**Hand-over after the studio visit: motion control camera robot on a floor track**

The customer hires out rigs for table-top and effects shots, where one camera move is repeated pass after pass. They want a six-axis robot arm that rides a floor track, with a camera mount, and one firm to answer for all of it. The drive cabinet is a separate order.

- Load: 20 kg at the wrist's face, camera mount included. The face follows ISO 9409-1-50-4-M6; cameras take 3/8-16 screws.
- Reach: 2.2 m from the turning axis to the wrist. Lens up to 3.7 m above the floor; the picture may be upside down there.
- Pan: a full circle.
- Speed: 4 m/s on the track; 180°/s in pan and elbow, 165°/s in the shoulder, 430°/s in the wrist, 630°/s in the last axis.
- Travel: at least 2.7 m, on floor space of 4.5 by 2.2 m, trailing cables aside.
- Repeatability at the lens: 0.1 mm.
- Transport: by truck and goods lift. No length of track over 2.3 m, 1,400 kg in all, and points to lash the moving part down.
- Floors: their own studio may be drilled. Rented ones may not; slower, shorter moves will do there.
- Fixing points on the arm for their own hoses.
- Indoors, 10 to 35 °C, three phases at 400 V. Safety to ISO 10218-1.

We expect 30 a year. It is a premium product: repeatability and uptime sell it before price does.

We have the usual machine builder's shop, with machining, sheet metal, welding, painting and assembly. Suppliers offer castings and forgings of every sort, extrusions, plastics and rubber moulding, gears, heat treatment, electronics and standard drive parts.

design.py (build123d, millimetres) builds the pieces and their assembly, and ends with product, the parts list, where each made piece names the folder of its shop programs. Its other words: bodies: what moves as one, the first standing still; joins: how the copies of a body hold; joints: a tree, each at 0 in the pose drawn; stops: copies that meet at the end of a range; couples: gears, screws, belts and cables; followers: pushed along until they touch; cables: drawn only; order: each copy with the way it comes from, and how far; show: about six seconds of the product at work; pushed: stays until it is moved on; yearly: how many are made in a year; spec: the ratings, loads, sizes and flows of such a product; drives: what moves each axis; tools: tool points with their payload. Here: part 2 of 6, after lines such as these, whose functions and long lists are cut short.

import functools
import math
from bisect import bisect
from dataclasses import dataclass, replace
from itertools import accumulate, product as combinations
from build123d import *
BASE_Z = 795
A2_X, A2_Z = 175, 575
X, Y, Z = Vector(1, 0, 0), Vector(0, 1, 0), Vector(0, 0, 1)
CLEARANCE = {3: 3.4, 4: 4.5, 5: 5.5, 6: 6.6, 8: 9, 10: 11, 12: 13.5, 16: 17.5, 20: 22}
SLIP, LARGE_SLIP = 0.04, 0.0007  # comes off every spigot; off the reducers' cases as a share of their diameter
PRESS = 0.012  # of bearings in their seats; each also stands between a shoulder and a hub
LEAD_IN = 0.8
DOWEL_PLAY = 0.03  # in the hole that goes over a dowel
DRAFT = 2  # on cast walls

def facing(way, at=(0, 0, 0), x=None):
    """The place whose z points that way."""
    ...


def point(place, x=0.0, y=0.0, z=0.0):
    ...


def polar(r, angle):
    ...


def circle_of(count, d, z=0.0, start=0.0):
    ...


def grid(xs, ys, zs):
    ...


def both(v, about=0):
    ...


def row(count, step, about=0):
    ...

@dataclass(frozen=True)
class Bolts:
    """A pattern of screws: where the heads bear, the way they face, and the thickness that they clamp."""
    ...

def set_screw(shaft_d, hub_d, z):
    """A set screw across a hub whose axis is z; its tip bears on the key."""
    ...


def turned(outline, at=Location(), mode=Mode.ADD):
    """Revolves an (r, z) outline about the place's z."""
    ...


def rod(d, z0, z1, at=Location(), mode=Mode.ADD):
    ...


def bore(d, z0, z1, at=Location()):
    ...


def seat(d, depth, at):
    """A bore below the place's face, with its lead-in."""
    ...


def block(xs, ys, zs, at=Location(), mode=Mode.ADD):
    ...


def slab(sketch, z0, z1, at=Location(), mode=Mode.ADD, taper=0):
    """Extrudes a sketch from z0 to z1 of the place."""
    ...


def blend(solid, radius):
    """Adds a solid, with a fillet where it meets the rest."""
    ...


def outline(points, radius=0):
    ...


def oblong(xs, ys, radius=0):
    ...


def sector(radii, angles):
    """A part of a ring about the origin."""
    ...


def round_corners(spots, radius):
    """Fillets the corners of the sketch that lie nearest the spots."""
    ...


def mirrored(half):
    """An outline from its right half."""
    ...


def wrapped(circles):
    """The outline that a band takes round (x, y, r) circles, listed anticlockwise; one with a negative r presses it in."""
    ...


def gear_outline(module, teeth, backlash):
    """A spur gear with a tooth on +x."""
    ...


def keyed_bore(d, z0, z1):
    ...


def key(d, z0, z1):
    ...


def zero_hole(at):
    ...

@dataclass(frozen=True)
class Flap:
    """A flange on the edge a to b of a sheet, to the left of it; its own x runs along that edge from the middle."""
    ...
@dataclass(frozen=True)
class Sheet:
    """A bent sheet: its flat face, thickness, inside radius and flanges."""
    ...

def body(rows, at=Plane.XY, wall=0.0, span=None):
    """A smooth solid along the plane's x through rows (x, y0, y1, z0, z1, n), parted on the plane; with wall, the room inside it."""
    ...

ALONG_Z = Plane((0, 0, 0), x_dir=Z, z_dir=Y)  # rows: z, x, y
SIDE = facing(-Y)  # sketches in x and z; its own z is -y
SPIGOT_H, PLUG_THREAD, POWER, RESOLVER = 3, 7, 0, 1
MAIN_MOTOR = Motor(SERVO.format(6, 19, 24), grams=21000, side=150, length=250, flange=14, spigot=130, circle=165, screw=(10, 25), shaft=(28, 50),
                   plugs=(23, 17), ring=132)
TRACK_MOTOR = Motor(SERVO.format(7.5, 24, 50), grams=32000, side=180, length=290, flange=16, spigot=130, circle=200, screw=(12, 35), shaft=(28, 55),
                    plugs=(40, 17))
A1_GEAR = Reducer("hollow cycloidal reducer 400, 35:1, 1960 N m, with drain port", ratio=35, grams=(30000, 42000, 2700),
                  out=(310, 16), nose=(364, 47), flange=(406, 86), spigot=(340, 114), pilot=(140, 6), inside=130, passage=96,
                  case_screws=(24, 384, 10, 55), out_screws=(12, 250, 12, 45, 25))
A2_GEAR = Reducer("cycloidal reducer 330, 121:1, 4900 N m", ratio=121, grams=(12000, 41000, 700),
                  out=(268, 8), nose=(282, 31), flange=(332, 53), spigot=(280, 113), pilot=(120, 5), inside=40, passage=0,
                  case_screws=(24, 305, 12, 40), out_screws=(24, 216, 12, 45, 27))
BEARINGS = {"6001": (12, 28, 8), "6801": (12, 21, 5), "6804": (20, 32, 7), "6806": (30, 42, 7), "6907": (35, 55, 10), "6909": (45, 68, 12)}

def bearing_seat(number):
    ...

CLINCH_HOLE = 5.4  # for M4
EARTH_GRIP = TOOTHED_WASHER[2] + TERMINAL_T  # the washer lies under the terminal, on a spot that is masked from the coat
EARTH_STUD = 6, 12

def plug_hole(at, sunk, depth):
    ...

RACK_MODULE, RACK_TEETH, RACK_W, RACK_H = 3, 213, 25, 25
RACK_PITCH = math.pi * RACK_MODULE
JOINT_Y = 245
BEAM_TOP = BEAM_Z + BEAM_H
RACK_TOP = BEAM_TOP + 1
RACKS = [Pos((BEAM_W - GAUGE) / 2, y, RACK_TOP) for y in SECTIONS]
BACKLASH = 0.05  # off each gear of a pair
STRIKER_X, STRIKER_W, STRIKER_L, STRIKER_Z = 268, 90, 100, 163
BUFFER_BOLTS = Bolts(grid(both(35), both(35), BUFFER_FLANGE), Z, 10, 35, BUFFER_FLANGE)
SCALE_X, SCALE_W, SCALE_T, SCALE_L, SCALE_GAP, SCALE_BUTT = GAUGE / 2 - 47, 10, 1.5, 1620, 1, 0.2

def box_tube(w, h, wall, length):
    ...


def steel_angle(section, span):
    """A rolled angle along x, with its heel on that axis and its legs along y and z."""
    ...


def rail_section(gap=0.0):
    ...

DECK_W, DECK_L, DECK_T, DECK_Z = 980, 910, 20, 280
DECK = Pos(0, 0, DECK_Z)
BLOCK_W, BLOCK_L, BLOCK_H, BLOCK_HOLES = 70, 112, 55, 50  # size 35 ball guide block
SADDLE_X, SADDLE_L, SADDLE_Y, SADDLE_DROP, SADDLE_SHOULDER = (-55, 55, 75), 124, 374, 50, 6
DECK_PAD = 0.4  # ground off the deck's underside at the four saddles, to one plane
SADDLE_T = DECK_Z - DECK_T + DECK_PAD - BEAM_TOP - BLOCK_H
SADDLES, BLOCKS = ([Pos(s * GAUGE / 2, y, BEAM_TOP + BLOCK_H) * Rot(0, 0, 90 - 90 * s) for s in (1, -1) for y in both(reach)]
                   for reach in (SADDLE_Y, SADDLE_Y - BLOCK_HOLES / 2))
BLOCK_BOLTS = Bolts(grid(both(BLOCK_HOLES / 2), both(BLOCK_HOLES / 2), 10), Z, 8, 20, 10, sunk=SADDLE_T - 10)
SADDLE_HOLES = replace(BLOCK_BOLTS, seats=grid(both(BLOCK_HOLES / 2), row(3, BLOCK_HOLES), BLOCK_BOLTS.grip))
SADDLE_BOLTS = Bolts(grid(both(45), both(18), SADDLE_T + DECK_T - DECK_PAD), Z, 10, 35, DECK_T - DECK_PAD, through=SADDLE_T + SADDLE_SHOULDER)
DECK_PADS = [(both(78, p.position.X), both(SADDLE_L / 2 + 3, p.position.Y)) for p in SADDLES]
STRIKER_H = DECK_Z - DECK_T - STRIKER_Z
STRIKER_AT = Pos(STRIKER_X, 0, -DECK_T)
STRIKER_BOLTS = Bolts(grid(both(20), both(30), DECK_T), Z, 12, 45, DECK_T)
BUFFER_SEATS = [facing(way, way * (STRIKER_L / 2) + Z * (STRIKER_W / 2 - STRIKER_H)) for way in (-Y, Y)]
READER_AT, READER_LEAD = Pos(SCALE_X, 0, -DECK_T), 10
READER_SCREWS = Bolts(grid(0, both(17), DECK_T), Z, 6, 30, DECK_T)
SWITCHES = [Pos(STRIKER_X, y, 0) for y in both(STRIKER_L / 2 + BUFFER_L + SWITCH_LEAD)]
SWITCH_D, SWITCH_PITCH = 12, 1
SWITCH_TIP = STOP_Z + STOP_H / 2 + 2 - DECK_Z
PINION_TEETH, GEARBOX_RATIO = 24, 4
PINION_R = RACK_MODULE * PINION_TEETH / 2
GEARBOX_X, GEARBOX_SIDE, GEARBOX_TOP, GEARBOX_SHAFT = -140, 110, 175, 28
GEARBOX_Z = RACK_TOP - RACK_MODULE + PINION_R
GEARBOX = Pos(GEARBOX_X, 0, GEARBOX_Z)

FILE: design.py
GEARBOX_FOOT = DECK_Z - GEARBOX_Z
GEARBOX_BOLTS = Bolts(grid(both(45), both(110), GEARBOX_FOOT + 16), Z, 12, 35, 16, through=DECK_T)
PINION_L, PINION_HUB = 44, 52
PINION_X = RACKS[0].position.X + 1
PINION_AT = facing(X, (PINION_X, 0, GEARBOX_Z), -Z) * Rot(0, 0, math.degrees((JOINT_Y - round(JOINT_Y / RACK_PITCH) * RACK_PITCH) / PINION_R))
DRIVE_WINDOW = (PINION_X - 16, GEARBOX_X + GEARBOX_SIDE / 2 + 6), both(GEARBOX_SIDE / 2 + 6)
DECK_WINDOW = (-20, 200), both(200)
GUARD_T, GUARD_HALF, GUARD_FLANGE, GUARD_Z = 2, 43, 36, RACK_TOP + 2  # round the pinion
GUARD_XS, GUARD_SLOT = (-10, PINION_L), ((-2, RACK_W + 1), both(30))
GUARD_AT = Pos(PINION_X, 0, GUARD_Z)
GUARD_SCREWS = Bolts(grid(both(15, sum(GUARD_XS) / 2), both(73), DECK_Z + GUARD_T - GUARD_Z), Z, 6, 12, GUARD_T, through=DECK_T)
DECK_EARTH = Bolts([(60, 290, EARTH_GRIP)], Z, 6, 12, EARTH_GRIP, through=DECK_T)
# An arm on the deck's rear corner takes the four leads from the cabinet out over the master beam. Two clamps on it take their drag,
# and let them down on the floor 250 mm beyond the levelling feet
CABLE_ANGLE, CABLE_ARM_L, CABLE_ARM_AT = (100, 50, 6), 700, Pos(-305, 405, 0)
CABLE_ARM_BOLTS = Bolts(grid(row(3, 65, -90), 27, CABLE_ANGLE[2]), Z, 10, 20, CABLE_ANGLE[2], through=DECK_T)
LEAD_CLAMP = 30, 84, 64
LEAD_CLAMPS = [Pos(x, 55, CABLE_ANGLE[2]) for x in (-230, LEAD_CLAMP[0] / 2 + 5 - CABLE_ARM_L)]
LEAD_CLAMP_SCREWS = Bolts(grid(0, both(35), LEAD_CLAMP[2]), Z, 6, 70, LEAD_CLAMP[2], through=CABLE_ANGLE[2])
LEADS = {"Motor socket": (15, 46, 24), "Data socket": (-15, 46, 14),
         "Track power socket": (15, 19, 18), "Track signal socket": (-15, 19, 12)}  # y and z in a clamp, diameter
TRACK_MOTOR_AT = GEARBOX * facing(-Z, (0, 0, GEARBOX_TOP), -X)

LEAN = 23.5
SIN, COS, TAN = (f(math.radians(LEAN)) for f in (math.sin, math.cos, math.tan))
TOP_W, TOP_T, TOP_HOLE = 470, 15, 200
WALL_T, WALL_HALF, WALL_R = 10, 285, 234
WALL_H = BASE_Z - TOP_T - DECK_Z
WALL_L = (WALL_H - WALL_T * SIN) / COS
NOTCH = WALL_HALF + WALL_T
WINDOW = both(205), (-435, -100)
QUARTERS = [DECK * Rot(0, 0, a) for a in (0, 90, 180, 270)]
FACE = Pos(WALL_R, 0, WALL_H) * facing((COS, 0, SIN))
COVER_T, COVER_TOP, COVER_KNEE = 2, 229, 172
COVER_L, SIDE_COVER_L = 543, 478
UPPER_SCREWS = Bolts(grid(both(212), -48, COVER_T), Z, 5, 10, COVER_T, through=WALL_T, kind="ISO7380")
LOWER_SCREWS = replace(UPPER_SCREWS, seats=grid(both(266), -500, COVER_T))
SLOT_L = 30
LATCH_THREAD = Bolts([(0, -462, COVER_T)], Z, 6, 12, COVER_T, through=WALL_T)
VENT_D, VENT_PITCH, VENT_COLUMNS, VENT_ROWS, VENT_Y = 4, 10, 41, 5, -405
SOLE_W, SOLE_H, SOLE_TOP, SOLE_TOE = 50, 60, 429, 484
SOLE_BOLTS = Bolts(grid((40, 100), 0, SOLE_H / 2 - 13), Z, 12, 65, SOLE_H - 13, sunk=13, through=DECK_T)
SOLES = [q * Pos(NOTCH, y, SOLE_H / 2) for q in QUARTERS[::2] for y in both(NOTCH + SOLE_W / 2)]
STEP_X, STEP_T = 545, 3
LUG_W, LUG_WALL, LUG_Y, LUG_Z, LUG_X = 45, 4, 260, 268, 468
LUG_ROOT = WALL_R + (WALL_H - LUG_Z) * TAN
LUG_PAD = 60, 68, 12
LUG_RIB = 50, 32, 6
LUG_NOTCH = 227, (-318, -205)
LUGS = [q * Pos(0, y, LUG_Z) for q in QUARTERS[::2] for y in both(LUG_Y)]
SOCKETS = {"Track power socket": (-60, -330, 32), "Track signal socket": (20, -330, 20),
           "Stop button": (120, -150, 22)}  # in the rear cover
COVER_STUD = facing(-Z, (-130, -330, COVER_T))  # earths the rear cover
BASE_BOLTS = Bolts(grid(both(170), both(170), -TOP_T), -Z, 20, 35, TOP_T, through=22)  # from inside the pedestal
BASE_DOWEL, BASE_DOWEL_DEPTH, BASE_DOWELS = (12, 30), 18, [(170, 115), (-170, -115)]  # a round and a diamond pin
PIN_SHANKS = BASE_DOWEL[0], 8  # in the top plate


def make_guide_block():
    with BuildPart() as slider:
        block(both(BLOCK_W / 2), both(BLOCK_L / 2 - 14), (7 - BLOCK_H, 0))
        block(both(BLOCK_W / 2 - 1), both(BLOCK_L / 2), (7 - BLOCK_H, -1))
        slab(rail_section(0.03), *both(BLOCK_L), Pos(0, 0, -BLOCK_H) * SIDE, Mode.SUBTRACT)
        BLOCK_BOLTS.tap()
    return slider.part


def saddle_outline():
    """The shoulder bears on the block's reference side."""
    inner, skirt, outer = SADDLE_X
    return [(inner, 0), (BLOCK_W / 2, 0), (BLOCK_W / 2, -SADDLE_SHOULDER), (skirt, -SADDLE_SHOULDER), (skirt, -SADDLE_DROP), (outer, -SADDLE_DROP),
            (outer, SADDLE_T), (inner, SADDLE_T)]


def make_saddle():
    with BuildPart() as saddle:
        slab(outline(saddle_outline()), *both(SADDLE_L / 2), SIDE)
        SADDLE_HOLES.clear()
        SADDLE_BOLTS.tap()
    return saddle.part


def deck_holes():
    """Clearance holes and tapped holes of the deck."""
    own = DECK.inverse()
    plain = [*(SADDLE_BOLTS.at(own * p) for p in SADDLES), STRIKER_BOLTS.at(STRIKER_AT), READER_SCREWS.at(READER_AT)]
    return plain, [GEARBOX_BOLTS.at(own * GEARBOX), GUARD_SCREWS.at(own * GUARD_AT), DECK_EARTH, CABLE_ARM_BOLTS.at(CABLE_ARM_AT),
                   *(SOLE_BOLTS.at(own * p) for p in SOLES)]


def make_deck():
    with BuildPart() as deck:
        with BuildSketch():
            RectangleRounded(DECK_W, DECK_L, 12)
            add([oblong(*DRIVE_WINDOW, 10), oblong(*DECK_WINDOW, 30)], mode=Mode.SUBTRACT)
        extrude(amount=-DECK_T)
        plain, tapped = deck_holes()
        for bolts in plain:
            bolts.clear()
        for bolts in tapped:
            bolts.tap()
        for place in SWITCHES:
            bore(SWITCH_D, 0, -DECK_T, place)
        bore(READER_LEAD, 0, DECK_T, READER_AT)
        for xs, ys in DECK_PADS:
            block(xs, ys, (-DECK_T, DECK_PAD - DECK_T), mode=Mode.SUBTRACT)
    return deck.part


def make_cable_arm():
    with BuildPart() as arm:
        steel_angle(CABLE_ANGLE, (-CABLE_ARM_L, 0))
        CABLE_ARM_BOLTS.clear()
        for place in LEAD_CLAMPS:
            LEAD_CLAMP_SCREWS.at(place).tap()
    return arm.part


def make_lead_clamp():
    # Its three tiers and their rubber liners are one solid
    length, width, height = LEAD_CLAMP
    with BuildPart() as clamp:
        slab(oblong(both(length / 2), both(width / 2), 4), 0, height)
        for y, z, d in LEADS.values():
            bore(d, *both(length), facing(X, (0, y, z)))
        LEAD_CLAMP_SCREWS.clear()
    return clamp.part


def make_striker():
    with BuildPart() as striker:
        block(both(STRIKER_W / 2), both(STRIKER_L / 2), (-STRIKER_H, 0))
        STRIKER_BOLTS.tap()
        for place in BUFFER_SEATS:
            BUFFER_BOLTS.at(place).tap()
    return striker.part


def make_scale_reader():
    # Head and hanger are one solid
    with BuildPart() as reader:
        slab(oblong(both(8), both(26), 2), 0, BEAM_TOP + SCALE_T + SCALE_GAP - DECK_Z + DECK_T)
        READER_SCREWS.tap()
    return reader.part


def make_diamond_pin():
    """It is pressed in to its shoulder. Its head bears across x only, so that the pitch of the two pins needn't be exact."""
    (d, length), shank, shoulder = BASE_DOWEL, PIN_SHANKS[1] / 2 + PRESS, TOP_T - 1
    with BuildPart() as pin:
        turned([(0, 0), (shank - 0.6, 0), (shank, 0.6), (shank, shoulder), (d / 2, shoulder), (d / 2, length - 1), (d / 2 - 1, length), (0, length)])
        for s in (1, -1):
            slab(outline(mirrored([(0, s * 5), (d, -s * 1.5), (d, s * d)])), TOP_T, length, mode=Mode.SUBTRACT)
    return pin.part


def make_limit_switch():
    with BuildPart() as switch:
        turned([(0, SWITCH_TIP), (5.2, SWITCH_TIP), (5.2, SWITCH_TIP + 6), (SWITCH_D / 2, SWITCH_TIP + 6), (SWITCH_D / 2, 0), (9, 0), (9, 4), (5, 4),
                (5, 18), (0, 18)])
    return switch.part


def pinion_guard_sheet():
    """A trough that hangs in the deck's window; only the teeth in mesh come through its floor."""
    (a, b), half, height = GUARD_XS, GUARD_HALF, DECK_Z - GUARD_Z - 3 * GUARD_T
    w = (b - a) / 2
    with BuildSketch() as floor:
        add(oblong((a - 1, b), both(half + 1)))
        add(oblong(*GUARD_SLOT, 2), mode=Mode.SUBTRACT)
    wall = oblong(both(w), (0, height)), (Flap((-w, height), (w, height), -90, oblong(both(w), (0, GUARD_FLANGE))),)
    return Sheet(floor.sketch, GUARD_T, GUARD_T, (Flap((a - 1, -half), (a - 1, half), 90, oblong(both(half), (0, height))),
        Flap((a, half + 1), (b, half + 1), 90, *wall), Flap((b, -half - 1), (a, -half - 1), 90, *wall)))


def make_pinion_guard():
    with BuildPart() as guard:
        pinion_guard_sheet().fold()
        GUARD_SCREWS.clear()
    return guard.part


def gearbox_shafts(gap):
    """Output and input of the track gearbox, each with its bearing collar."""
    end, r = GEARBOX_X - PINION_X, GEARBOX_SHAFT / 2
    output = [(0, -30 - gap), (18 + gap, -30 - gap), (18 + gap, -20 - gap), (34 + gap, -20 - gap), (34 + gap, 20 + gap), (18 + gap, 20 + gap),
              (18 + gap, end - PINION_L), (r, end - PINION_L), (r, end), (0, end)]
    drive = [(0, 34.2 - gap), (26 + gap, 34.2 - gap), (26 + gap, 50 + gap), (22 + gap, 50 + gap), (22 + gap, GEARBOX_TOP - 6), (0, GEARBOX_TOP - 6)]
    return output, drive


def make_gearbox_case():
    half = GEARBOX_SIDE / 2
    with BuildPart() as case:
        slab(oblong(both(half), both(half), 8), -half, GEARBOX_TOP - 25)
        slab(oblong(both(62), both(128), 12), GEARBOX_FOOT, GEARBOX_FOOT + GEARBOX_BOLTS.grip)
        slab(oblong(both(TRACK_MOTOR.side / 2), both(TRACK_MOTOR.side / 2), 10), GEARBOX_TOP - 28, GEARBOX_TOP)
        rod(84, 0, GEARBOX_X - PINION_X - PINION_L - 3, facing(-X))
        output, drive = gearbox_shafts(0.04)
        turned(output, facing(-X), Mode.SUBTRACT)
        turned(drive, mode=Mode.SUBTRACT)
        bore(TRACK_MOTOR.spigot, GEARBOX_TOP - 7, GEARBOX_TOP)
        GEARBOX_BOLTS.clear()
        TRACK_MOTOR.bolts.at(GEARBOX.inverse() * TRACK_MOTOR_AT).tap()
    return case.part


def make_gearbox_output():
    end = GEARBOX_X - PINION_X
    with BuildPart() as shaft:
        turned(gearbox_shafts(0)[0])
        key(GEARBOX_SHAFT, end - PINION_L + 2, end - 2)
    return shaft.part


def make_gearbox_input():
    with BuildPart() as shaft:
        turned(gearbox_shafts(0)[1])
        keyed_bore(TRACK_MOTOR.shaft[0], GEARBOX_TOP - TRACK_MOTOR.shaft[1] - 2, GEARBOX_TOP)
    return shaft.part


@dataclass(frozen=True)
class Pinion:
    """A keyed spur gear: teeth from z = 0, then a hub. Its set screw bears on the key."""

    module: float
    teeth: int
    face: float
    hub: float
    length: float
    shaft: float = 28
    nosed: bool = False  # the hub ends in a nose, which bears on an inner ring alone
    collar: tuple = ()  # diameter and end of the shoulder for a bearing on the hub

    @property
    def tip(self):
        return self.module * (self.teeth + 2)

    @property
    def key_z(self):
        return self.length - 10

    @property
    def screw(self):
        return set_screw(self.shaft, self.hub, self.key_z + 3 if self.nosed else max(self.key_z, (self.face + self.length) / 2))

    def blank(self):
        r, hub, end, c = self.shaft / 2, self.hub / 2, self.length, LEAD_IN
        d, z = self.collar or (0, 0)
        root = [(d / 2, self.face), (d / 2, z), (hub, z)] if self.collar else [(hub, self.face)]
        back = [(hub, end - 1), (r + 1.7, end - 1), (r + 1.7, end)] if self.nosed else [(hub, end - c), (hub - c, end)]
        return [(r + c, 0), (self.tip / 2, 0), (self.tip / 2, self.face), *root, *back, (r + c, end), (r, end - c), (r, c)]


def make_gear(g):
    with BuildPart() as gear:
        turned(g.blank())
        with BuildSketch():
            Circle(g.tip)
            add(gear_outline(g.module, g.teeth, BACKLASH), mode=Mode.SUBTRACT)
        extrude(amount=g.face, mode=Mode.SUBTRACT)
        keyed_bore(g.shaft, 0, g.length)
        g.screw.tap()
    return gear.part


TRACK_PINION = Pinion(RACK_MODULE, PINION_TEETH, RACK_W - 1, PINION_HUB, PINION_L)


def make_track_pinion():
    return make_gear(TRACK_PINION)


def make_pedestal_wall():
    top = WALL_R - WALL_T * COS
    with BuildPart() as wall:
        with BuildSketch():
            add(outline(mirrored([(WALL_HALF, -WALL_L), (WALL_HALF, (top - WALL_HALF) / SIN), (top, 0)])))
            add(oblong(*WINDOW, 30), mode=Mode.SUBTRACT)
        extrude(amount=-WALL_T)
        for bolts in (UPPER_SCREWS, LOWER_SCREWS, LATCH_THREAD):
            bolts.tap()
    return wall.part


def make_pedestal_gusset():
    toe = WALL_R + WALL_H * TAN - NOTCH
    with BuildPart() as gusset:
        slab(outline([(0, 0), (toe, 0), (3, (toe - 3) / TAN), (0, (toe - 3) / TAN)]), *both(WALL_T / 2))
    return gusset.part


def make_top_plate():
    with BuildPart() as plate:
        with BuildSketch():
            RectangleRounded(TOP_W, TOP_W, 6)
            Circle(TOP_HOLE / 2, mode=Mode.SUBTRACT)
            for spot, d in zip(BASE_DOWELS, PIN_SHANKS):
                with Locations(spot):
                    Circle(d / 2, mode=Mode.SUBTRACT)
        extrude(amount=-TOP_T)
        BASE_BOLTS.clear()
    return plate.part


def make_pedestal_sole():
    with BuildPart() as sole:
        slab(outline([(0, -SOLE_H / 2), (SOLE_TOE - NOTCH, -SOLE_H / 2), (SOLE_TOP - NOTCH, SOLE_H / 2), (0, SOLE_H / 2)]), *both(SOLE_W / 2), SIDE)
        SOLE_BOLTS.clear()
    return sole.part


def step_sheet():
    """Its underside is z = 0. The slanted edges of its end flaps lie on the soles' mitres."""
    edge, half, drop = STEP_X - 2 * STEP_T, NOTCH + SOLE_W - 2 * STEP_T, SOLE_H - 2 * STEP_T - 2
    slant = (SOLE_TOE - SOLE_TOP) / SOLE_H
    a, b = SOLE_TOP + 2 * STEP_T * slant, edge - 1
    w = (b - a) / 2
    flap = lambda s: outline([(-s * w, 0), (s * w, 0), (s * w, drop), (s * (drop * slant - w), drop)])
    return Sheet(oblong((SOLE_TOP + STEP_T * slant, edge), both(half)), STEP_T, STEP_T, (
        Flap((a, half), (b, half), -90, flap(1)), Flap((b, -half), (a, -half), -90, flap(-1)),
        Flap((edge, half - 1), (edge, 1 - half), -90, oblong(both(half - 1), (0, drop)))))


def make_step():
    with BuildPart() as step:
        step_sheet().fold()
    return step.part


def make_lug_tube():
    with BuildPart() as tube:
        box_tube(LUG_W, LUG_W, LUG_WALL, LUG_X - LUG_ROOT + LUG_W)
        split(bisect_by=Plane((0, 0, LUG_X - LUG_ROOT), z_dir=(0, SIN, COS)), keep=Keep.BOTTOM)
    return tube.part


def make_lug_pad():
    with BuildPart() as pad:
        with BuildSketch():
            RectangleRounded(*LUG_PAD[:2], 6)
            Circle(7, mode=Mode.SUBTRACT)
        extrude(amount=LUG_PAD[2])
    return pad.part


def make_lug_rib():
    length, drop, t = LUG_RIB
    with BuildPart() as rib:
        slab(outline([(0, 0), (length, 0), (length, -3), (drop * TAN + 4, -drop), (drop * TAN, -drop)]), *both(t / 2))
    return rib.part


def cover_face(length, screws):
    with BuildSketch() as face:
        add(outline(mirrored([(NOTCH, -length), (NOTCH, -COVER_KNEE), (COVER_TOP, -2)])))
        with Locations(*(p[:2] for bolts in screws for p in bolts.seats)):
            SlotOverall(SLOT_L, CLEARANCE[UPPER_SCREWS.size], rotation=90, mode=Mode.SUBTRACT)
    return face.sketch


def make_front_cover(holes=()):
    with BuildPart() as cover:
        with BuildSketch():
            add(cover_face(COVER_L, (UPPER_SCREWS, LOWER_SCREWS)))
            for x, y, d in holes:
                with Locations((x, y)):
                    Circle(d / 2, mode=Mode.SUBTRACT)
        extrude(amount=COVER_T)
    return cover.part


def make_rear_cover():
    return make_front_cover([*((x, y, d + 0.4) for x, y, d in SOCKETS.values()), (COVER_STUD.position.X, COVER_STUD.position.Y, EARTH_STUD[0])])


def make_side_cover():
    inner, ys = LUG_NOTCH
    with BuildPart() as cover:
        with BuildSketch():
            add(cover_face(SIDE_COVER_L, (UPPER_SCREWS,)))
            add([oblong(xs, ys, 4) for xs in ((inner, 2 * inner), (-2 * inner, -inner))], mode=Mode.SUBTRACT)
            with Locations((0, VENT_Y)), GridLocations(VENT_PITCH, VENT_PITCH, VENT_COLUMNS, VENT_ROWS):
                Circle(VENT_D / 2, mode=Mode.SUBTRACT)
        extrude(amount=COVER_T)
        LATCH_THREAD.clear()
    return cover.part


def make_cover_latch():
    with BuildPart() as latch:
        rod(LATCH_THREAD.size, 0, -LATCH_THREAD.length)
        slab(oblong(both(33), (-9, 17), 6), 0, 3)
        with BuildSketch(Plane.XY.offset(3)):
            add(oblong(both(26), (-7, 12), 5))
            add(oblong(both(20), (-9, 6), 2), mode=Mode.SUBTRACT)
        extrude(amount=5)
    return latch.part


SOCKET_OUT, SOCKET_BEHIND, CABLE_PLUG_L, CABLE_PLUG_THREAD = 26, 14, 40, 14


def make_cable_plug(d):
    r = d / 2
    with BuildPart() as plug:
        turned([(0, 0), (r, 0), (r, -CABLE_PLUG_THREAD), (r + 4, -CABLE_PLUG_THREAD), (r + 4, 6), (r, 8), (r, CABLE_PLUG_L - 14),
                (0.7 * r, CABLE_PLUG_L), (0, CABLE_PLUG_L)])
    return plug.part


def make_panel_socket(d, wall):
    """A round socket with its flange on z = 0 and room for its lock nut behind the wall."""
    r, out, behind = d / 2, SOCKET_OUT, SOCKET_BEHIND
    with BuildPart() as socket:
        turned([(0, -wall - behind), (r, -wall - behind), (r, 0), (r + 5, 0), (r + 5, 4), (r, 4), (r, out), (r - 2, out), (r - 2, out - 10),
                (0, out - 10)])
    return socket.part


def make_lock_nut(d):
    with BuildPart() as nut:
        with BuildSketch():
            RegularPolygon(d / 2 + 3, 6, major_radius=False)
            Circle(d / 2, mode=Mode.SUBTRACT)
        extrude(amount=4)
    return nut.part


def make_stop_button():
    # Head and contact block are one solid
    r = SOCKETS["Stop button"][2] / 2
    with BuildPart() as button:
        turned([(0, -38), (r, -38), (r, 0), (15, 0), (15, 8), (9, 10), (9, 18), (20, 20), (20, 27), (12, 32), (0, 33)])
    return button.part


# ================================================================ base
PLATE_W, PLATE_R, PLATE_T, RELIEF, RELIEF_ANGLES = 460, 110, 22, (105, 10), (0, 180, 270)
BASE_CONE = [(227, PLATE_T - 1), (211, 40), (197, 62), (187, 86), (166, 156), (160, 164)]
A1_Z = 170
BASE_ROOM = [(186, 0), (183, 36), (176, 66), (153, 138), (148, 142)]
CORNER_CIRCLE, CORNER_SCOOP, CORNER_WALL = 1400, [(500, PLATE_T), (506, PLATE_T + 6), (512, 100)], 16
POST_Y, POST_D, POST_PAD = -160, 100, (36, 122)
POST_AT = Pos(0, -229, 0) * Rot(-1.2, 0, 0) * SIDE
# The end stop of A1 is a lever that trails in a slot of the post, on a hardened pin behind the post's cover. A dog under the reducer's case
# throws it over, and a pad quiets its landing on the slot's wall. At 186 degrees either way its steel heel bears on that wall,
# and the flank of its flared head stands upright, so that the dog can't ride over it
SLOT_XS, SLOT_YS, SLOT_R, SLOT_CORED, SLOT_WALL = both(43), (-175, -156), 6, 140, 14
SLOT_MOUTH, SLOT_MOUTH_Z = both(46), SLOT_CORED - 1  # milled clear of the lever's neck
LEVER_Z, LEVER_T, LEVER_SWING, LEVER_CORNER = 86, 15, 21.5, 1
LEVER_NECK, LEVER_NECK_R, LEVER_HEAD, LEVER_FLARE = (8.5, 86), 4, 13, 20
LEVER_PIN, LEVER_PLAY = (20, 80), 0.5
LEVER_PIN_OVER, LEVER_BORE_UNDER = 0.015, 0.02  # an ISO 8734 pin, m6, is pressed into a hole from an undersize reamer
LEVER_AT = Pos(0, sum(SLOT_YS) / 2, LEVER_Z) * SIDE
LEVER_PIN_AT = Pos(0, SLOT_YS[1] + SLOT_WALL, LEVER_Z) * SIDE
STOP_STRIP = (SLOT_XS[1] - 8, SLOT_XS[1]), (-50, -14)  # a pad as it lies on the slot's wall, from the pin
STOP_STRIPS = [Rot(0, turn, 0) * Rot(0, 0, -LEVER_SWING) for turn in (0, 180)]
HEEL, HEEL_SWING = (-70, -52), LEVER_SWING + 1  # the heel likewise
# The buffer of A1 is a curved case on the reducer's flange. The dog's greased ram lies in its trough between two aluminium tubes,
# which are bonded to the outer wall on a bead of polyurethane sealant, so that they neither rattle nor drop out with the cover.
# They bear the drive's peak torque unharmed. In a crash at full speed, reach and payload the ram folds one of them up;
# that tube is then renewed from below
RAM_ANGLE, RAM_HALF, CRUSH_ANGLE, TROUGH_END = 130, 4, 39, 3.5
CRUSH_D, CRUSH_WALL, DOG_PLAY = 25, 2, 0.2
TROUGH_RS, TROUGH_ANGLES, TROUGH_RELIEF = (210, 242), both(RAM_HALF + CRUSH_ANGLE, RAM_ANGLE), 8
CRUSH_R = TROUGH_RS[1] - CRUSH_D / 2 - DOG_PLAY
CRUSH_ARC = CRUSH_ANGLE - 2 * math.degrees(DOG_PLAY / CRUSH_R)
DOG_Z, DOG_T, DOG_TOE, DOG_TIP, DOG_START, DOG_FILLET = 170, 15, 14, 162, 85, 6.5
DOG_RS, RAM_RS = (A1_GEAR.nose[0] / 2 + 1, TROUGH_RS[0] - 0.5), (TROUGH_RS[0] + DOG_PLAY, TROUGH_RS[1] - DOG_PLAY)
CRUSH_TUBES = [Rot(0, 0, a) * Pos(0, 0, DOG_Z + CRUSH_D / 2) for a in both(RAM_HALF + CRUSH_ANGLE / 2, RAM_ANGLE)]
CRUSH_CASE_RS, CRUSH_CASE_ANGLES, CRUSH_CASE_CORNER = (202, 256), both(RAM_HALF + CRUSH_ANGLE + TROUGH_END, RAM_ANGLE), 12
CRUSH_CASE_TOP, CRUSH_FLANGE_T, CRUSH_FLANGE_ANGLES = A1_Z + A1_GEAR.nose[1], 15, (90, 165)
TROUGH_ROOF = CRUSH_CASE_TOP - CRUSH_FLANGE_T
CRUSH_COVER_R, CRUSH_COVER_T = 196, 5
CRUSH_COVER_SCREWS = Bolts([(*polar((TROUGH_RS[1] + CRUSH_CASE_RS[1]) / 2, a), DOG_Z - CRUSH_COVER_T) for a in row(6, 15, RAM_ANGLE)], -Z, 6, 16,
                           CRUSH_COVER_T)

DUCT_W, DUCT_H, DUCT_Y = 148, 150, 345
DUCT_ROOM = both(48), (22, 130)
# A rubber plate in the duct grips the harness, so that the twist of A1 doesn't reach the plugs.
# It is slit to each hole, and goes round the finished loom
GROMMET_Y, GROMMET_T, GROMMET_SQUEEZE, GROMMET_SLIT = 290, 8, 1.5, 0.4
LANES = {"arm": (22, 100, 24), "A1 power": (-8, 92, 15), "A2 power": (24, 66, 15), "A1": (-32, 92, 7), "A2": (-16, 66, 7)}  # x, z, diameter
A1_AT = facing(-Z, (0, 0, A1_Z))
TUBE_D, TUBE_BORE, TUBE_FLANGE, TUBE_TOP = 90, 80, (132, 8), 346  # cable tube
TUBE_RING = 99
TUBE_Z0 = A1_Z - A1_GEAR.pilot[1]
TUBE_BOLTS = Bolts(circle_of(4, 116, TUBE_Z0 - TUBE_FLANGE[1], 45), -Z, 6, 20, TUBE_FLANGE[1])
BASE_TOP_BOLTS = replace(A1_GEAR.out_bolts, sunk=3).at(A1_AT)
# Five of the reducer's case screws are longer, and hold the buffer's case
A1_CASE_SEATS = sorted(A1_GEAR.case_bolts.at(A1_AT).seats, key=lambda seat: Vector(seat).dot(Vector(polar(1, sum(CRUSH_FLANGE_ANGLES) / 2))))
A1_CASE_BOLTS = replace(A1_GEAR.case_bolts.at(A1_AT), seats=A1_CASE_SEATS[:-5])
CRUSH_CASE_BOLTS = Bolts([(x, y, TROUGH_ROOF) for x, y, _ in A1_CASE_SEATS[len(A1_CASE_BOLTS.seats):]], -Z, A1_CASE_BOLTS.size,
                         A1_CASE_BOLTS.length + CRUSH_FLANGE_T, A1_CASE_BOLTS.grip + CRUSH_FLANGE_T)
# The oil of A1 drains from its lowest point: down a port in the reducer's output, and along a drilling to a plug in the base
DRAIN_D, DRAIN_RING, DRAIN_TURN, DRAIN_R, DRAIN_Z, DRAIN_OUT = 8, 14, Rot(0, 0, 135), 100, 154, 158
DRAIN_PORT = DRAIN_TURN * Pos(DRAIN_R, 0, A1_Z)
DRAIN_PLUG, DRAIN_FLAT = (DRAIN_TURN * facing(X, (DRAIN_OUT, 0, DRAIN_Z)), 0, 14), (19, 9, DRAIN_Z - 13)  # half width, corner, floor
BASE_ZERO = facing(-X, (-168, 0, 150))
POST_SCREWS = Bolts(grid(0, (40, 104), 3), Z, 8, 14, 3, kind="ISO7380")

BOX_W, BOX_Z, BOX_DEPTH, BOX_T = 222, (12, 242), (72, 32), 2
BOX = facing(Y, (0, DUCT_Y, 0), -X)  # its own y is up
BOX_SIDES = [facing(-X, (x, 0, 0), Z) for x in (BOX_W / 2, BOX_T - BOX_W / 2)]
BOX_BOLTS = Bolts(grid(both(61), (36, 126), BOX_T), Z, 6, 16, BOX_T)
BOX_EARTH = Bolts([(-61, 80, BOX_T + EARTH_GRIP)], Z, 6, 12, BOX_T + EARTH_GRIP)
BOX_TOP_SCREWS = Bolts(grid(both(32), BOX_Z[1], 18), Y, 4, 8, BOX_T, kind="ISO7380")  # they shut the threads for a customer's bracket
BOX_LEAN = math.degrees(math.atan2(BOX_DEPTH[0] - BOX_DEPTH[1], BOX_Z[1] - BOX_Z[0]))
LID_T, LID_L, FRAME_T, FRAME_BAND, GASKET_T, GASKET_FITTED = 3, 233, 5, 16, 2, 1.6
FRAME_AT = Pos(0, sum(BOX_Z) / 2, sum(BOX_DEPTH) / 2) * Rot(-BOX_LEAN, 0, 0)
GASKET_AT = FRAME_AT * Pos(0, 0, FRAME_T)
LID_AT = GASKET_AT * Pos(0, 0, GASKET_FITTED)
LID_SCREWS = Bolts([p for p in grid(row(3, (BOX_W - FRAME_BAND) / 2), row(3, (LID_L - FRAME_BAND) / 2), LID_T) if p[0] or p[1]], Z, 4, 10,
                   LID_T + GASKET_FITTED, through=FRAME_T, kind="ISO7380")
LID_SOCKETS = {"Motor socket": (-26, -4, 50), "Data socket": (-26, -62, 25)}
LID_STUD = facing(-Z, (50, -50, LID_T))  # earths the lid
BOARD_SIZE, BOARD_Y, BOARD_T, STANDOFF_D, STANDOFF_H = (188, 80), 184, 1.6, 4.2, 8
BOARD_HOLES = grid(both(89), both(35), 0)
BOARD_PLUGS = {"arm": -46, "A2": 16, "A1": 38, "data": 64}
BOARD_AT = Pos(0, BOARD_Y, STANDOFF_H)
BOARD_SCREWS = Bolts([(x, y, BOARD_T) for x, y, _ in BOARD_HOLES], Z, 3, 6, BOARD_T)


def duct_outline():
    w = DUCT_W / 2
    return outline(mirrored([(w + 4, 0), (w, DUCT_H - 10), (w - 10, DUCT_H)]))


@functools.cache
def base_outside():
    with BuildPart() as base:
        slab(oblong(both(PLATE_W / 2), both(PLATE_W / 2), PLATE_R), 0, PLATE_T, taper=DRAFT)
        turned([(0, PLATE_T - 1), *BASE_CONE, (BASE_CONE[-1][0] - 0.3, A1_Z), (0, A1_Z)])
        for spot in circle_of(4, CORNER_CIRCLE, start=45):
            turned([(0, PLATE_T), *CORNER_SCOOP, (0, CORNER_SCOOP[-1][1])], Pos(spot), Mode.SUBTRACT)
        turned([(0, 1), (POST_D / 2 + 5, 1), (POST_D / 2, 158), (POST_D / 2 - 5, 163), (0, 163)], Pos(0, POST_Y, 0))
        width, top = POST_PAD
        slab(wrapped([(0, PLATE_T, width / 2 + 2), (0, top - width / 2, width / 2 - 1)]), 0, -60, POST_AT)
        slab(duct_outline(), -DUCT_Y, -120, SIDE)
    return base.part


@functools.cache
def base_room():
    with BuildPart() as room:
        turned([(0, 0), *BASE_ROOM, (0, BASE_ROOM[-1][1])])
        for spot in circle_of(4, CORNER_CIRCLE, start=45):
            turned([(0, 0), (CORNER_SCOOP[1][0] + CORNER_WALL, 0), (CORNER_SCOOP[2][0] + CORNER_WALL + 2, A1_Z), (0, A1_Z)], Pos(spot), Mode.SUBTRACT)
        slab(oblong(*DUCT_ROOM, 12), -DUCT_Y, -100, SIDE)
        slab(oblong(both(SLOT_XS[1] + SLOT_WALL), (-PLATE_W / 2, SLOT_YS[1] + SLOT_WALL), 8), RELIEF[1], A1_Z, mode=Mode.SUBTRACT)
        slab(oblong(SLOT_XS, SLOT_YS, 2), 0, SLOT_CORED)
    return room.part


def make_base():
    with BuildPart() as base:
        add(base_outside())
        add(base_room(), mode=Mode.SUBTRACT)
        half, depth = RELIEF
        for angle in RELIEF_ANGLES:
            block((BASE_ROOM[0][0] - 40, PLATE_W), both(half), (0, depth), Rot(0, 0, angle), Mode.SUBTRACT)
        seat(A1_GEAR.pilot[0], 40, Pos(0, 0, A1_Z))
        BASE_TOP_BOLTS.clear()
        for bolts in (BASE_BOLTS, POST_SCREWS.at(POST_AT), BOX_BOLTS.at(BOX), BOX_EARTH.at(BOX)):
            bolts.tap()
        for x, y in BASE_DOWELS:
            bore(BASE_DOWEL[0] + DOWEL_PLAY, 0, BASE_DOWEL_DEPTH, Pos(x, y, 0))
        zero_hole(BASE_ZERO)
        slab(oblong(SLOT_MOUTH, SLOT_YS, SLOT_R), SLOT_MOUTH_Z, A1_Z, mode=Mode.SUBTRACT)
        bore(LEVER_PIN[0] - LEVER_BORE_UNDER, -1, 2 * LEVER_PIN[1], LEVER_PIN_AT)
        half, corner, floor = DRAIN_FLAT
        slab(oblong((DRAIN_OUT, PLATE_W / 2), both(half), corner), floor, A1_Z, DRAIN_TURN, Mode.SUBTRACT)
        plug_hole(*DRAIN_PLUG)
        bore(DRAIN_D, 0, DRAIN_R - DRAIN_OUT - DRAIN_D, DRAIN_PLUG[0])
        bore(DRAIN_D - 1, 0, DRAIN_Z - A1_Z, DRAIN_PORT)
    return base.part


def make_stop_lever():
    (half, neck), (flank, wall) = LEVER_NECK, STOP_STRIP[0]
    heel = [tuple(point(Rot(0, 0, -HEEL_SWING), wall, y))[:2] for y in HEEL]
    pad_seat = [tuple(point(STOP_STRIPS[0], flank, y))[:2] for y in (HEEL[1], 0)]
    head = half + LEVER_HEAD * math.tan(math.radians(LEVER_FLARE)), neck + LEVER_HEAD
    with BuildPart() as lever:
        with BuildSketch():
            add(outline(mirrored([*heel, *pad_seat, LEVER_NECK, head])))
            round_corners(mirrored([LEVER_NECK]), LEVER_NECK_R)
            round_corners(mirrored([*heel, *pad_seat, head]), LEVER_CORNER)
        extrude(amount=LEVER_T / 2, both=True)
        bore(LEVER_PIN[0] + LEVER_PLAY, *both(LEVER_T))
    return lever.part


def make_stop_pad():
    with BuildPart() as pad:
        block(*STOP_STRIP, both(LEVER_T / 2))
    return pad.part


def dog_outline():
    """A curved bar, with the toe inward at one end and the ram outward at the other."""
    near, far = both(RAM_HALF, RAM_ANGLE)
    with BuildSketch() as dog:
        add(sector(DOG_RS, (DOG_START, near)))
        add(sector((DOG_RS[0], RAM_RS[1]), (near, far)))
        add(oblong(both(DOG_TOE / 2), (DOG_TIP, sum(DOG_RS) / 2)))
        round_corners([polar(DOG_RS[1], near), *mirrored([(DOG_TOE / 2, DOG_RS[0])])], DOG_FILLET)
    return dog.sketch


def ram_outline():
    return sector(RAM_RS, both(RAM_HALF, RAM_ANGLE))


def make_stop_dog():
    with BuildPart() as dog:
        slab(dog_outline(), DOG_Z, DOG_Z + DOG_T)
        slab(ram_outline(), DOG_Z + DOG_T, TROUGH_ROOF - DOG_PLAY)
        chamfer(dog.edges().group_by(Axis.Z)[-1], LEAD_IN)
    return dog.part


def make_crush_tube():
    with BuildPart() as tube:
        with BuildSketch(Plane.XZ.rotated((0, 0, -CRUSH_ARC / 2))):
            with Locations((CRUSH_R, 0)):
                Circle(CRUSH_D / 2)
                Circle(CRUSH_D / 2 - CRUSH_WALL, mode=Mode.SUBTRACT)
        revolve(axis=Axis.Z, revolution_arc=CRUSH_ARC)
    return tube.part


def buffer_outline(inner):
    """The rim of the buffer's case and of its cover, from that radius outward."""
    with BuildSketch() as rim:
        add(sector((inner, CRUSH_CASE_RS[1]), CRUSH_CASE_ANGLES))
        round_corners([polar(CRUSH_CASE_RS[1], a) for a in CRUSH_CASE_ANGLES], CRUSH_CASE_CORNER)
        round_corners([polar(inner, a) for a in CRUSH_CASE_ANGLES], DOG_FILLET)
    return rim.sketch


def buffer_case_outline():
    """Its flange lies round the nose of the reducer's case."""
    with BuildSketch() as rim:
        add(buffer_outline(CRUSH_CASE_RS[0]))
        add(sector((DOG_RS[0], TROUGH_RS[0]), CRUSH_FLANGE_ANGLES))
        round_corners([polar(CRUSH_CASE_RS[0], a) for a in CRUSH_FLANGE_ANGLES], CRUSH_CASE_CORNER)
    return rim.sketch


def trough_reliefs():
    """A slot along each end of the trough runs through the inner wall and into the outer, so that the tube's end lies flat."""
    return [[tuple(point(Rot(0, 0, a), r, -side))[:2] for r in (CRUSH_CASE_RS[0] - TROUGH_RELIEF, TROUGH_RS[1])]
            for a, side in zip(TROUGH_ANGLES, both(TROUGH_RELIEF / 2))]


def make_buffer_case():
    with BuildPart() as case:
        slab(buffer_case_outline(), TROUGH_ROOF, CRUSH_CASE_TOP)
        slab(buffer_outline(CRUSH_CASE_RS[0]), DOG_Z, TROUGH_ROOF)
        bore(2 * RAM_RS[0], DOG_Z, DOG_Z + DOG_T + DOG_PLAY)
        slab(sector(TROUGH_RS, TROUGH_ANGLES), DOG_Z, TROUGH_ROOF, mode=Mode.SUBTRACT)
        for ends in trough_reliefs():
            slab(wrapped([(x, y, TROUGH_RELIEF / 2) for x, y in ends]), DOG_Z, TROUGH_ROOF, mode=Mode.SUBTRACT)
        CRUSH_CASE_BOLTS.clear()
        CRUSH_COVER_SCREWS.tap()
    return case.part


def make_buffer_cover():
    with BuildPart() as cover:
        slab(buffer_outline(CRUSH_COVER_R), DOG_Z - CRUSH_COVER_T, DOG_Z)
        CRUSH_COVER_SCREWS.clear()
    return cover.part


def make_post_cover():
    with BuildPart() as cover:
        slab(wrapped([(x, y, POST_PAD[0] / 2 - 4) for x, y, _ in POST_SCREWS.seats]), 0, POST_SCREWS.grip)
        POST_SCREWS.clear()
    return cover.part


def make_duct_grommet():
    with BuildPart() as grommet:
        with BuildSketch():
            add(oblong(*((a - GROMMET_SQUEEZE, b + GROMMET_SQUEEZE) for a, b in DUCT_ROOM), 12 + GROMMET_SQUEEZE))
            for x, z, d in LANES.values():
                with Locations((x, z)):
                    Circle(d / 2, mode=Mode.SUBTRACT)
                    Rectangle(GROMMET_SLIT, DUCT_H, align=(Align.CENTER, Align.MIN if z > DUCT_H / 2 else Align.MAX), mode=Mode.SUBTRACT)
        extrude(amount=GROMMET_T)
    return grommet.part


def cable_tube_outline():
    (d, t), r = TUBE_FLANGE, TUBE_D / 2
    length, ri = TUBE_TOP - TUBE_Z0, TUBE_BORE / 2
    return [(ri + 2, -t), (d / 2, -t), (d / 2, 0), ((A1_GEAR.passage - SLIP) / 2, 0), ((A1_GEAR.passage - SLIP) / 2, 8), (r, 11), (r, length - 4),
            (r - 1.5, length), (ri + 2, length), (ri, length - 2), (ri, 2 - t)]


def make_cable_tube():
    with BuildPart() as tube:
        turned(cable_tube_outline())
        TUBE_BOLTS.at(Pos(0, 0, -TUBE_Z0)).clear()
    return tube.part


def box_depth(y):
    return BOX_DEPTH[0] + (BOX_DEPTH[1] - BOX_DEPTH[0]) * (y - BOX_Z[0]) / (BOX_Z[1] - BOX_Z[0])


def connector_box_sheet():
    """Back, top and bottom."""
    bend = 2 * BOX_T
    x, y0, y1 = BOX_W / 2 - BOX_T, BOX_Z[0] + bend, BOX_Z[1] - bend
    with BuildSketch() as back:
        add(oblong(both(x), (y0, y1)))
        add(oblong(DUCT_ROOM[0], (DUCT_ROOM[1][0] + 6, DUCT_ROOM[1][1]), 12), mode=Mode.SUBTRACT)
    end = lambda y: oblong(both(x), (0, box_depth(y) - bend))
    return Sheet(back.sketch, BOX_T, BOX_T, (Flap((-x, y1), (x, y1), 90, end(BOX_Z[1])), Flap((x, y0), (-x, y0), 90, end(BOX_Z[0] + BOX_T))))


BOX_NUTS = [place * facing(-Z, (0, 0, -BOX_T)) for place in BOX_TOP_SCREWS.places]


def make_connector_box():
    with BuildPart() as box:
        connector_box_sheet().fold()
        for bolts in (BOX_BOLTS, BOX_EARTH):
            bolts.clear()
        for place in BOX_NUTS:
            bore(CLINCH_HOLE, 0, -BOX_T, place)
        for x, y, _ in BOARD_HOLES:
            bore(STANDOFF_D, 0, BOX_T, Pos(x, y + BOARD_Y, 0))
    return box.part


def make_box_side():
    with BuildPart() as side:
        with BuildSketch() as face:
            add(outline([(0, BOX_Z[0]), *zip(BOX_DEPTH, BOX_Z), (0, BOX_Z[1])]))
            fillet(face.vertices().group_by(Axis.X)[0], 2 * BOX_T)
        extrude(amount=BOX_T)
    return side.part


def box_rim():
    with BuildSketch() as rim:
        Rectangle(BOX_W, LID_L)
        RectangleRounded(BOX_W - 2 * FRAME_BAND, LID_L - 2 * FRAME_BAND, 2, mode=Mode.SUBTRACT)
    return rim.sketch


def make_box_frame():
    with BuildPart() as frame:
        slab(box_rim(), 0, FRAME_T)
        LID_SCREWS.at(FRAME_AT.inverse() * LID_AT).tap()
    return frame.part


def make_lid_gasket():
    with BuildPart() as gasket:
        slab(box_rim(), 0, GASKET_T)
        LID_SCREWS.at(Pos(0, 0, GASKET_FITTED)).clear()
    return gasket.part


def make_box_lid():
    with BuildPart() as lid:
        with BuildSketch():
            RectangleRounded(BOX_W, LID_L, 2)
            for u, v, d in LID_SOCKETS.values():
                with Locations((u, v)):
                    Circle(d / 2 + 0.2, mode=Mode.SUBTRACT)
            with Locations(tuple(LID_STUD.position)[:2]):
                Circle(EARTH_STUD[0] / 2, mode=Mode.SUBTRACT)
        extrude(amount=LID_T)
        LID_SCREWS.clear()
    return lid.part


def make_resolver_board():
    with BuildPart() as board:
        with BuildSketch():
            Rectangle(*BOARD_SIZE)
            with Locations(*BOARD_HOLES):
                Circle(1.6, mode=Mode.SUBTRACT)
        extrude(amount=BOARD_T)
    return board.part


# ================================================================ column
RING_Z, RING_TOP, RING_ROOF = A1_Z + A1_GEAR.flange[1], 340, 18
RING_R = A1_GEAR.flange[0] / 2, 197
GEAR_MODULE, PINION_Z, WHEEL_TEETH, A2_WHEEL_TEETH, A3_WHEEL_TEETH = 2.5, 22, 90, 34, 25
WHEEL_Z, WHEEL_FACE, WHEEL_BORE, WHEEL_WEB, WHEEL_RIM = 290, 25, 100, 18, 190
WHEEL_BOLTS = Bolts(circle_of(8, 116, WHEEL_WEB), Z, 6, 30, WHEEL_WEB)
A1_MOTOR_ANGLE, A1_MOTOR_Z = 200, 410
A1_MOTOR_XY = polar(GEAR_MODULE * (PINION_Z + WHEEL_TEETH) / 2, A1_MOTOR_ANGLE)
A1_MOTOR_AT = facing(-Z, (*A1_MOTOR_XY, A1_MOTOR_Z), -X)
A1_BEARING_Z = 326  # carries the A1 pinion just over its teeth, in a seat that is bored in line with the motor's
A1_PINION = Pinion(GEAR_MODULE, PINION_Z, WHEEL_FACE + 3, BEARINGS["6909"][0], 116, collar=(48, A1_BEARING_Z - WHEEL_Z + 1))
A1_OPENING = BEARINGS["6909"][1] + 4
A1_PINION_AT = Pos(*A1_MOTOR_XY, WHEEL_Z - 1) * Rot(0, 0, A1_MOTOR_ANGLE + 180 + 180 / PINION_Z)
A1_SEAL = TUBE_D, 110, 12
BOSS_ROWS = [(300, -188, -66, -80, 30, 2.5), (345, -204, -52, -118, 44, 2.8), (392, -224, -50, -140, 42, 3.4), (A1_MOTOR_Z, -224, -50, -140, 42, 3.4)]
NECK_ROWS = [(300, 62, 190, -40, 100, 2.6), (345, 58, 204, -44, 116, 3), (390, 52, 246, -45, 110, 3.2), (440, 44, 292, -45, 102, 3.4),
             (500, 40, 322, -44, 92, 3.4)]
LUG_XS, LUG_OUT, LUG_ZS = (55, 95), 215, (RING_Z + 4, 316)
LEDGE, LEDGE_HOLES = (132, 228, 16), grid(both(112), both(186), RING_Z)
SLOPE = 1.2  # of the ring's top, which is drawn along y
RING_TOPS = [Pos(0, 0, RING_TOP) * Rot(a, 0, 0) for a in (SLOPE, -SLOPE)]
STOP_PAD = [((143, 210), (-95, 0), (354, 400)), ((150, 226), (-93, 45), (356, 386))]
RING_NOTCH, RING_NOTCH_Y = [(168, 346), (204, 346), (204, 294), (186, 294)], -78  # cast in, under the pad
EYE, EYE_Y, EYE_HOLE = [(-221, 366, 23), (-180, 344, 14), (-190, 388, 12)], 62, 10  # a lifting eye under the A1 motor

A2_Y = -103
A2_AT = Pos(A2_X, A2_Y, A2_Z) * SIDE
DRUM_AT = facing(Y, (A2_X, 0, A2_Z))
DRUM_FACE, DRUM_BACK = A2_Y + A2_GEAR.flange[1], 112
DRUM = [(172, DRUM_FACE), (174, -42), (180, 0), (178, 60), (173, 85), (162, 103), (149, DRUM_BACK), (141, DRUM_BACK), (137, 108), (130, 76)]
DRUM_ROOM = 106, 51  # radius and floor of the gear case
A2_MOTOR_ANGLE, A2_MOTOR_Y, MOTOR_POCKET = 125, 72, both(MAIN_MOTOR.side / 2 + 3)
A2_MOTOR_XZ = polar(GEAR_MODULE * (PINION_Z + A2_WHEEL_TEETH) / 2, A2_MOTOR_ANGLE)
A2_MOTOR_AT = facing(-Y, (A2_X + A2_MOTOR_XZ[0], A2_MOTOR_Y, A2_Z + A2_MOTOR_XZ[1]), Z)
A2_WHEEL_Y, WHEEL_L = 13, 36
A2_WHEEL = Pinion(GEAR_MODULE, A2_WHEEL_TEETH, 24, 52, WHEEL_L)
MOTOR_PINION = Pinion(GEAR_MODULE, PINION_Z, 27, 46, 55)
A2_WHEEL_AT = Pos(A2_X, A2_WHEEL_Y, A2_Z) * facing(Y) * Rot(0, 0, -A2_MOTOR_ANGLE)
A2_PINION_AT = Pos(A2_X + A2_MOTOR_XZ[0], A2_WHEEL_Y - 1, A2_Z + A2_MOTOR_XZ[1]) * facing(Y) * Rot(0, 0, 180 + 180 / PINION_Z - A2_MOTOR_ANGLE)
BRACKET_HALF, BRACKET_FOOT, BRACKET_T = 82, 16, 3
BRACKET = [(-82, 0), (82, 0), (82, 8), (100, 16), (100, 92), (78, 92), (78, 40), (0, 40), (-16, 62), (-16, 100), (-38, 100), (-48, 68), (-74, 28),
           (-82, 8)]
BRACKET_AT = RING_TOPS[0] * Pos(10, -152, 0)
BRACKET_SCREWS = Bolts(grid(row(5, 34), -BRACKET_FOOT / 2, BRACKET_T), Z, 5, 10, BRACKET_T)
HOSE_D, HOSE_BORE, LOOM_D = 32, 26, LANES["arm"][2]  # the conduit, and the eight leads and the earth core in it
HOSE_RUN = (Vector(0, -16, 445), Vector(48, -160, 404))
CLAMP_AT = BRACKET_AT * facing(Y, (32, 2 * BRACKET_T, 36), -X)  # behind the bracket's notch; its own y is up
CLAMP_SIZE = both(26), (-8, 60), 16
CLAMP_SCREWS = Bolts(grid(both(13), 0, -BRACKET_T), -Z, 5, 10, BRACKET_T, kind="ISO7380")
COLUMN_PLUGS = [(facing(Z, (-40, 125, RING_TOP - 4)), 3, RING_ROOF),
                *((facing(Y, (A2_X + x, 74, A2_Z + z)), 3, 25) for x, z in ((70, 52), (-58, -60))),
                (facing(Y, (0, 196, 300)), 6, 25)]  # A1 is filled at the first, up to the last
COLUMN_ZEROS = [facing(-X, (-RING_R[0], 0, RING_Z + 9)), facing(Z, (A2_X, -40, A2_Z + 174))]
LUG_THREADS = [Bolts(grid(both(sum(LUG_XS) / 2), s * LUG_OUT, sum(LUG_ZS) / 2 - 4), Y * s, 12, 12, 0) for s in (-1, 1)]


def drafted(xs, ys, zs):
    """A lug that is drawn along y, from the parting."""
    for y in ys:
        if y:
            slab(oblong(xs, zs, 5), 0, -y, SIDE, taper=SLOPE)


@functools.cache
def column_outside():
    with BuildPart() as column:
        turned([(0, RING_Z), (RING_R[0], RING_Z), (RING_R[0], RING_Z + 16), (RING_R[1], RING_TOP - 5), (RING_R[1] - 5, RING_TOP), (0, RING_TOP)])
        for top in RING_TOPS:
            block(both(300), both(300), (0, 20), top, Mode.SUBTRACT)
        blend(body(BOSS_ROWS, ALONG_Z), 4)
        blend(body(NECK_ROWS, ALONG_Z), 6)
        half, radius, t = LEDGE
        for s in (-1, 1):
            ledge = Solid.extrude_taper(oblong(both(half + 3), (RING_Z + 1, RING_Z + 1 + t), 3).face().moved(Pos(0, -s * 120, 0) * SIDE),
                                        Y * (s * (118 - radius)), SLOPE)
            add(ledge & Solid.make_cylinder(radius, RING_TOP))
            drafted(tuple(sorted(s * (x + e) for x, e in zip(LUG_XS, (-4, 4)))), both(LUG_OUT), (LUG_ZS[0] - 1, LUG_ZS[1] + 4))
        turned([(0, DRUM_FACE), *DRUM, (0, DRUM[-1][1])], DRUM_AT)
        for pad in STOP_PAD:
            drafted(*pad)
        slab(wrapped(EYE), 0, EYE_Y, SIDE, taper=SLOPE)
        slab(outline(RING_NOTCH), -RING_NOTCH_Y, 40 - RING_NOTCH_Y, SIDE, Mode.SUBTRACT, -DRAFT)
    return column.part


@functools.cache
def column_room():
    roof, r = RING_TOP - RING_ROOF, A1_GEAR.spigot[0] / 2
    with BuildPart() as room:
        turned([(0, RING_Z), (r - 4, RING_Z), (r - 4, WHEEL_Z - 8), (r + 4, WHEEL_Z - 4), (r + 4, roof - 4), (r, roof), (0, roof)])
        turned([(0, roof - 9), (32, roof - 9), (32, 339), (50, 358), (50, 388), (42, 396), (0, 396)], Pos(*A1_MOTOR_XY, 0))
        add(body(NECK_ROWS, ALONG_Z, 24, (roof - 5, 392)))
    return room.part


@functools.cache
def drum_room():
    r, floor = A2_GEAR.spigot[0] / 2, A2_Y + A2_GEAR.length + 2
    with BuildPart() as room:
        turned([(0, DRUM_FACE), (r - 4, DRUM_FACE), (r - 4, DRUM_FACE + 20), (r + 3, DRUM_FACE + 24), (r + 3, floor + 2),
                (DRUM_ROOM[0] + 20, floor + 30), (DRUM_ROOM[0], DRUM_ROOM[1]), (0, DRUM_ROOM[1])], DRUM_AT)
    return room.part


def make_column():
    with BuildPart() as column:
        add(column_outside())
        add([column_room(), drum_room()], mode=Mode.SUBTRACT)
        seat(A1_GEAR.spigot[0], WHEEL_Z - RING_Z - 4, facing(-Z, (0, 0, RING_Z)))
        seat(A1_SEAL[1], A1_SEAL[2], facing(-Z, (0, 0, RING_TOP - RING_ROOF)))
        bore(TUBE_D + 4, RING_Z, RING_TOP)
        seat(A2_GEAR.spigot[0], 24, Pos(A2_X, DRUM_FACE, A2_Z) * SIDE)
        slab(oblong(MOTOR_POCKET, MOTOR_POCKET, 10), 0, A2_MOTOR_Y - DRUM_BACK - 1, A2_MOTOR_AT, Mode.SUBTRACT)
        for at, opening in ((A1_MOTOR_AT, A1_OPENING), (A2_MOTOR_AT, MOTOR_PINION.tip + 4)):
            seat(MAIN_MOTOR.spigot, SPIGOT_H + 1, at * Rot(180, 0, 0))
            bore(opening, 0, 24, at)
            MAIN_MOTOR.bolts.at(at).tap()
        bore(bearing_seat("6909")[0], A1_BEARING_Z, RING_TOP + 10, Pos(*A1_MOTOR_XY, 0))
        for bolts in (A1_GEAR.case_bolts.at(A1_AT), A2_GEAR.case_bolts.at(A2_AT), BRACKET_SCREWS.at(BRACKET_AT), *LUG_THREADS):
            bolts.tap()
        for plug in COLUMN_PLUGS:
            plug_hole(*plug)
        for spot in LEDGE_HOLES:
            bore(6.8, 0, LEDGE[2] + 2, Pos(spot))
        for place in COLUMN_ZEROS:
            zero_hole(place)
        bore(EYE_HOLE, 0, EYE_Y, SIDE * Pos(*EYE[0][:2], 0))
    return column.part
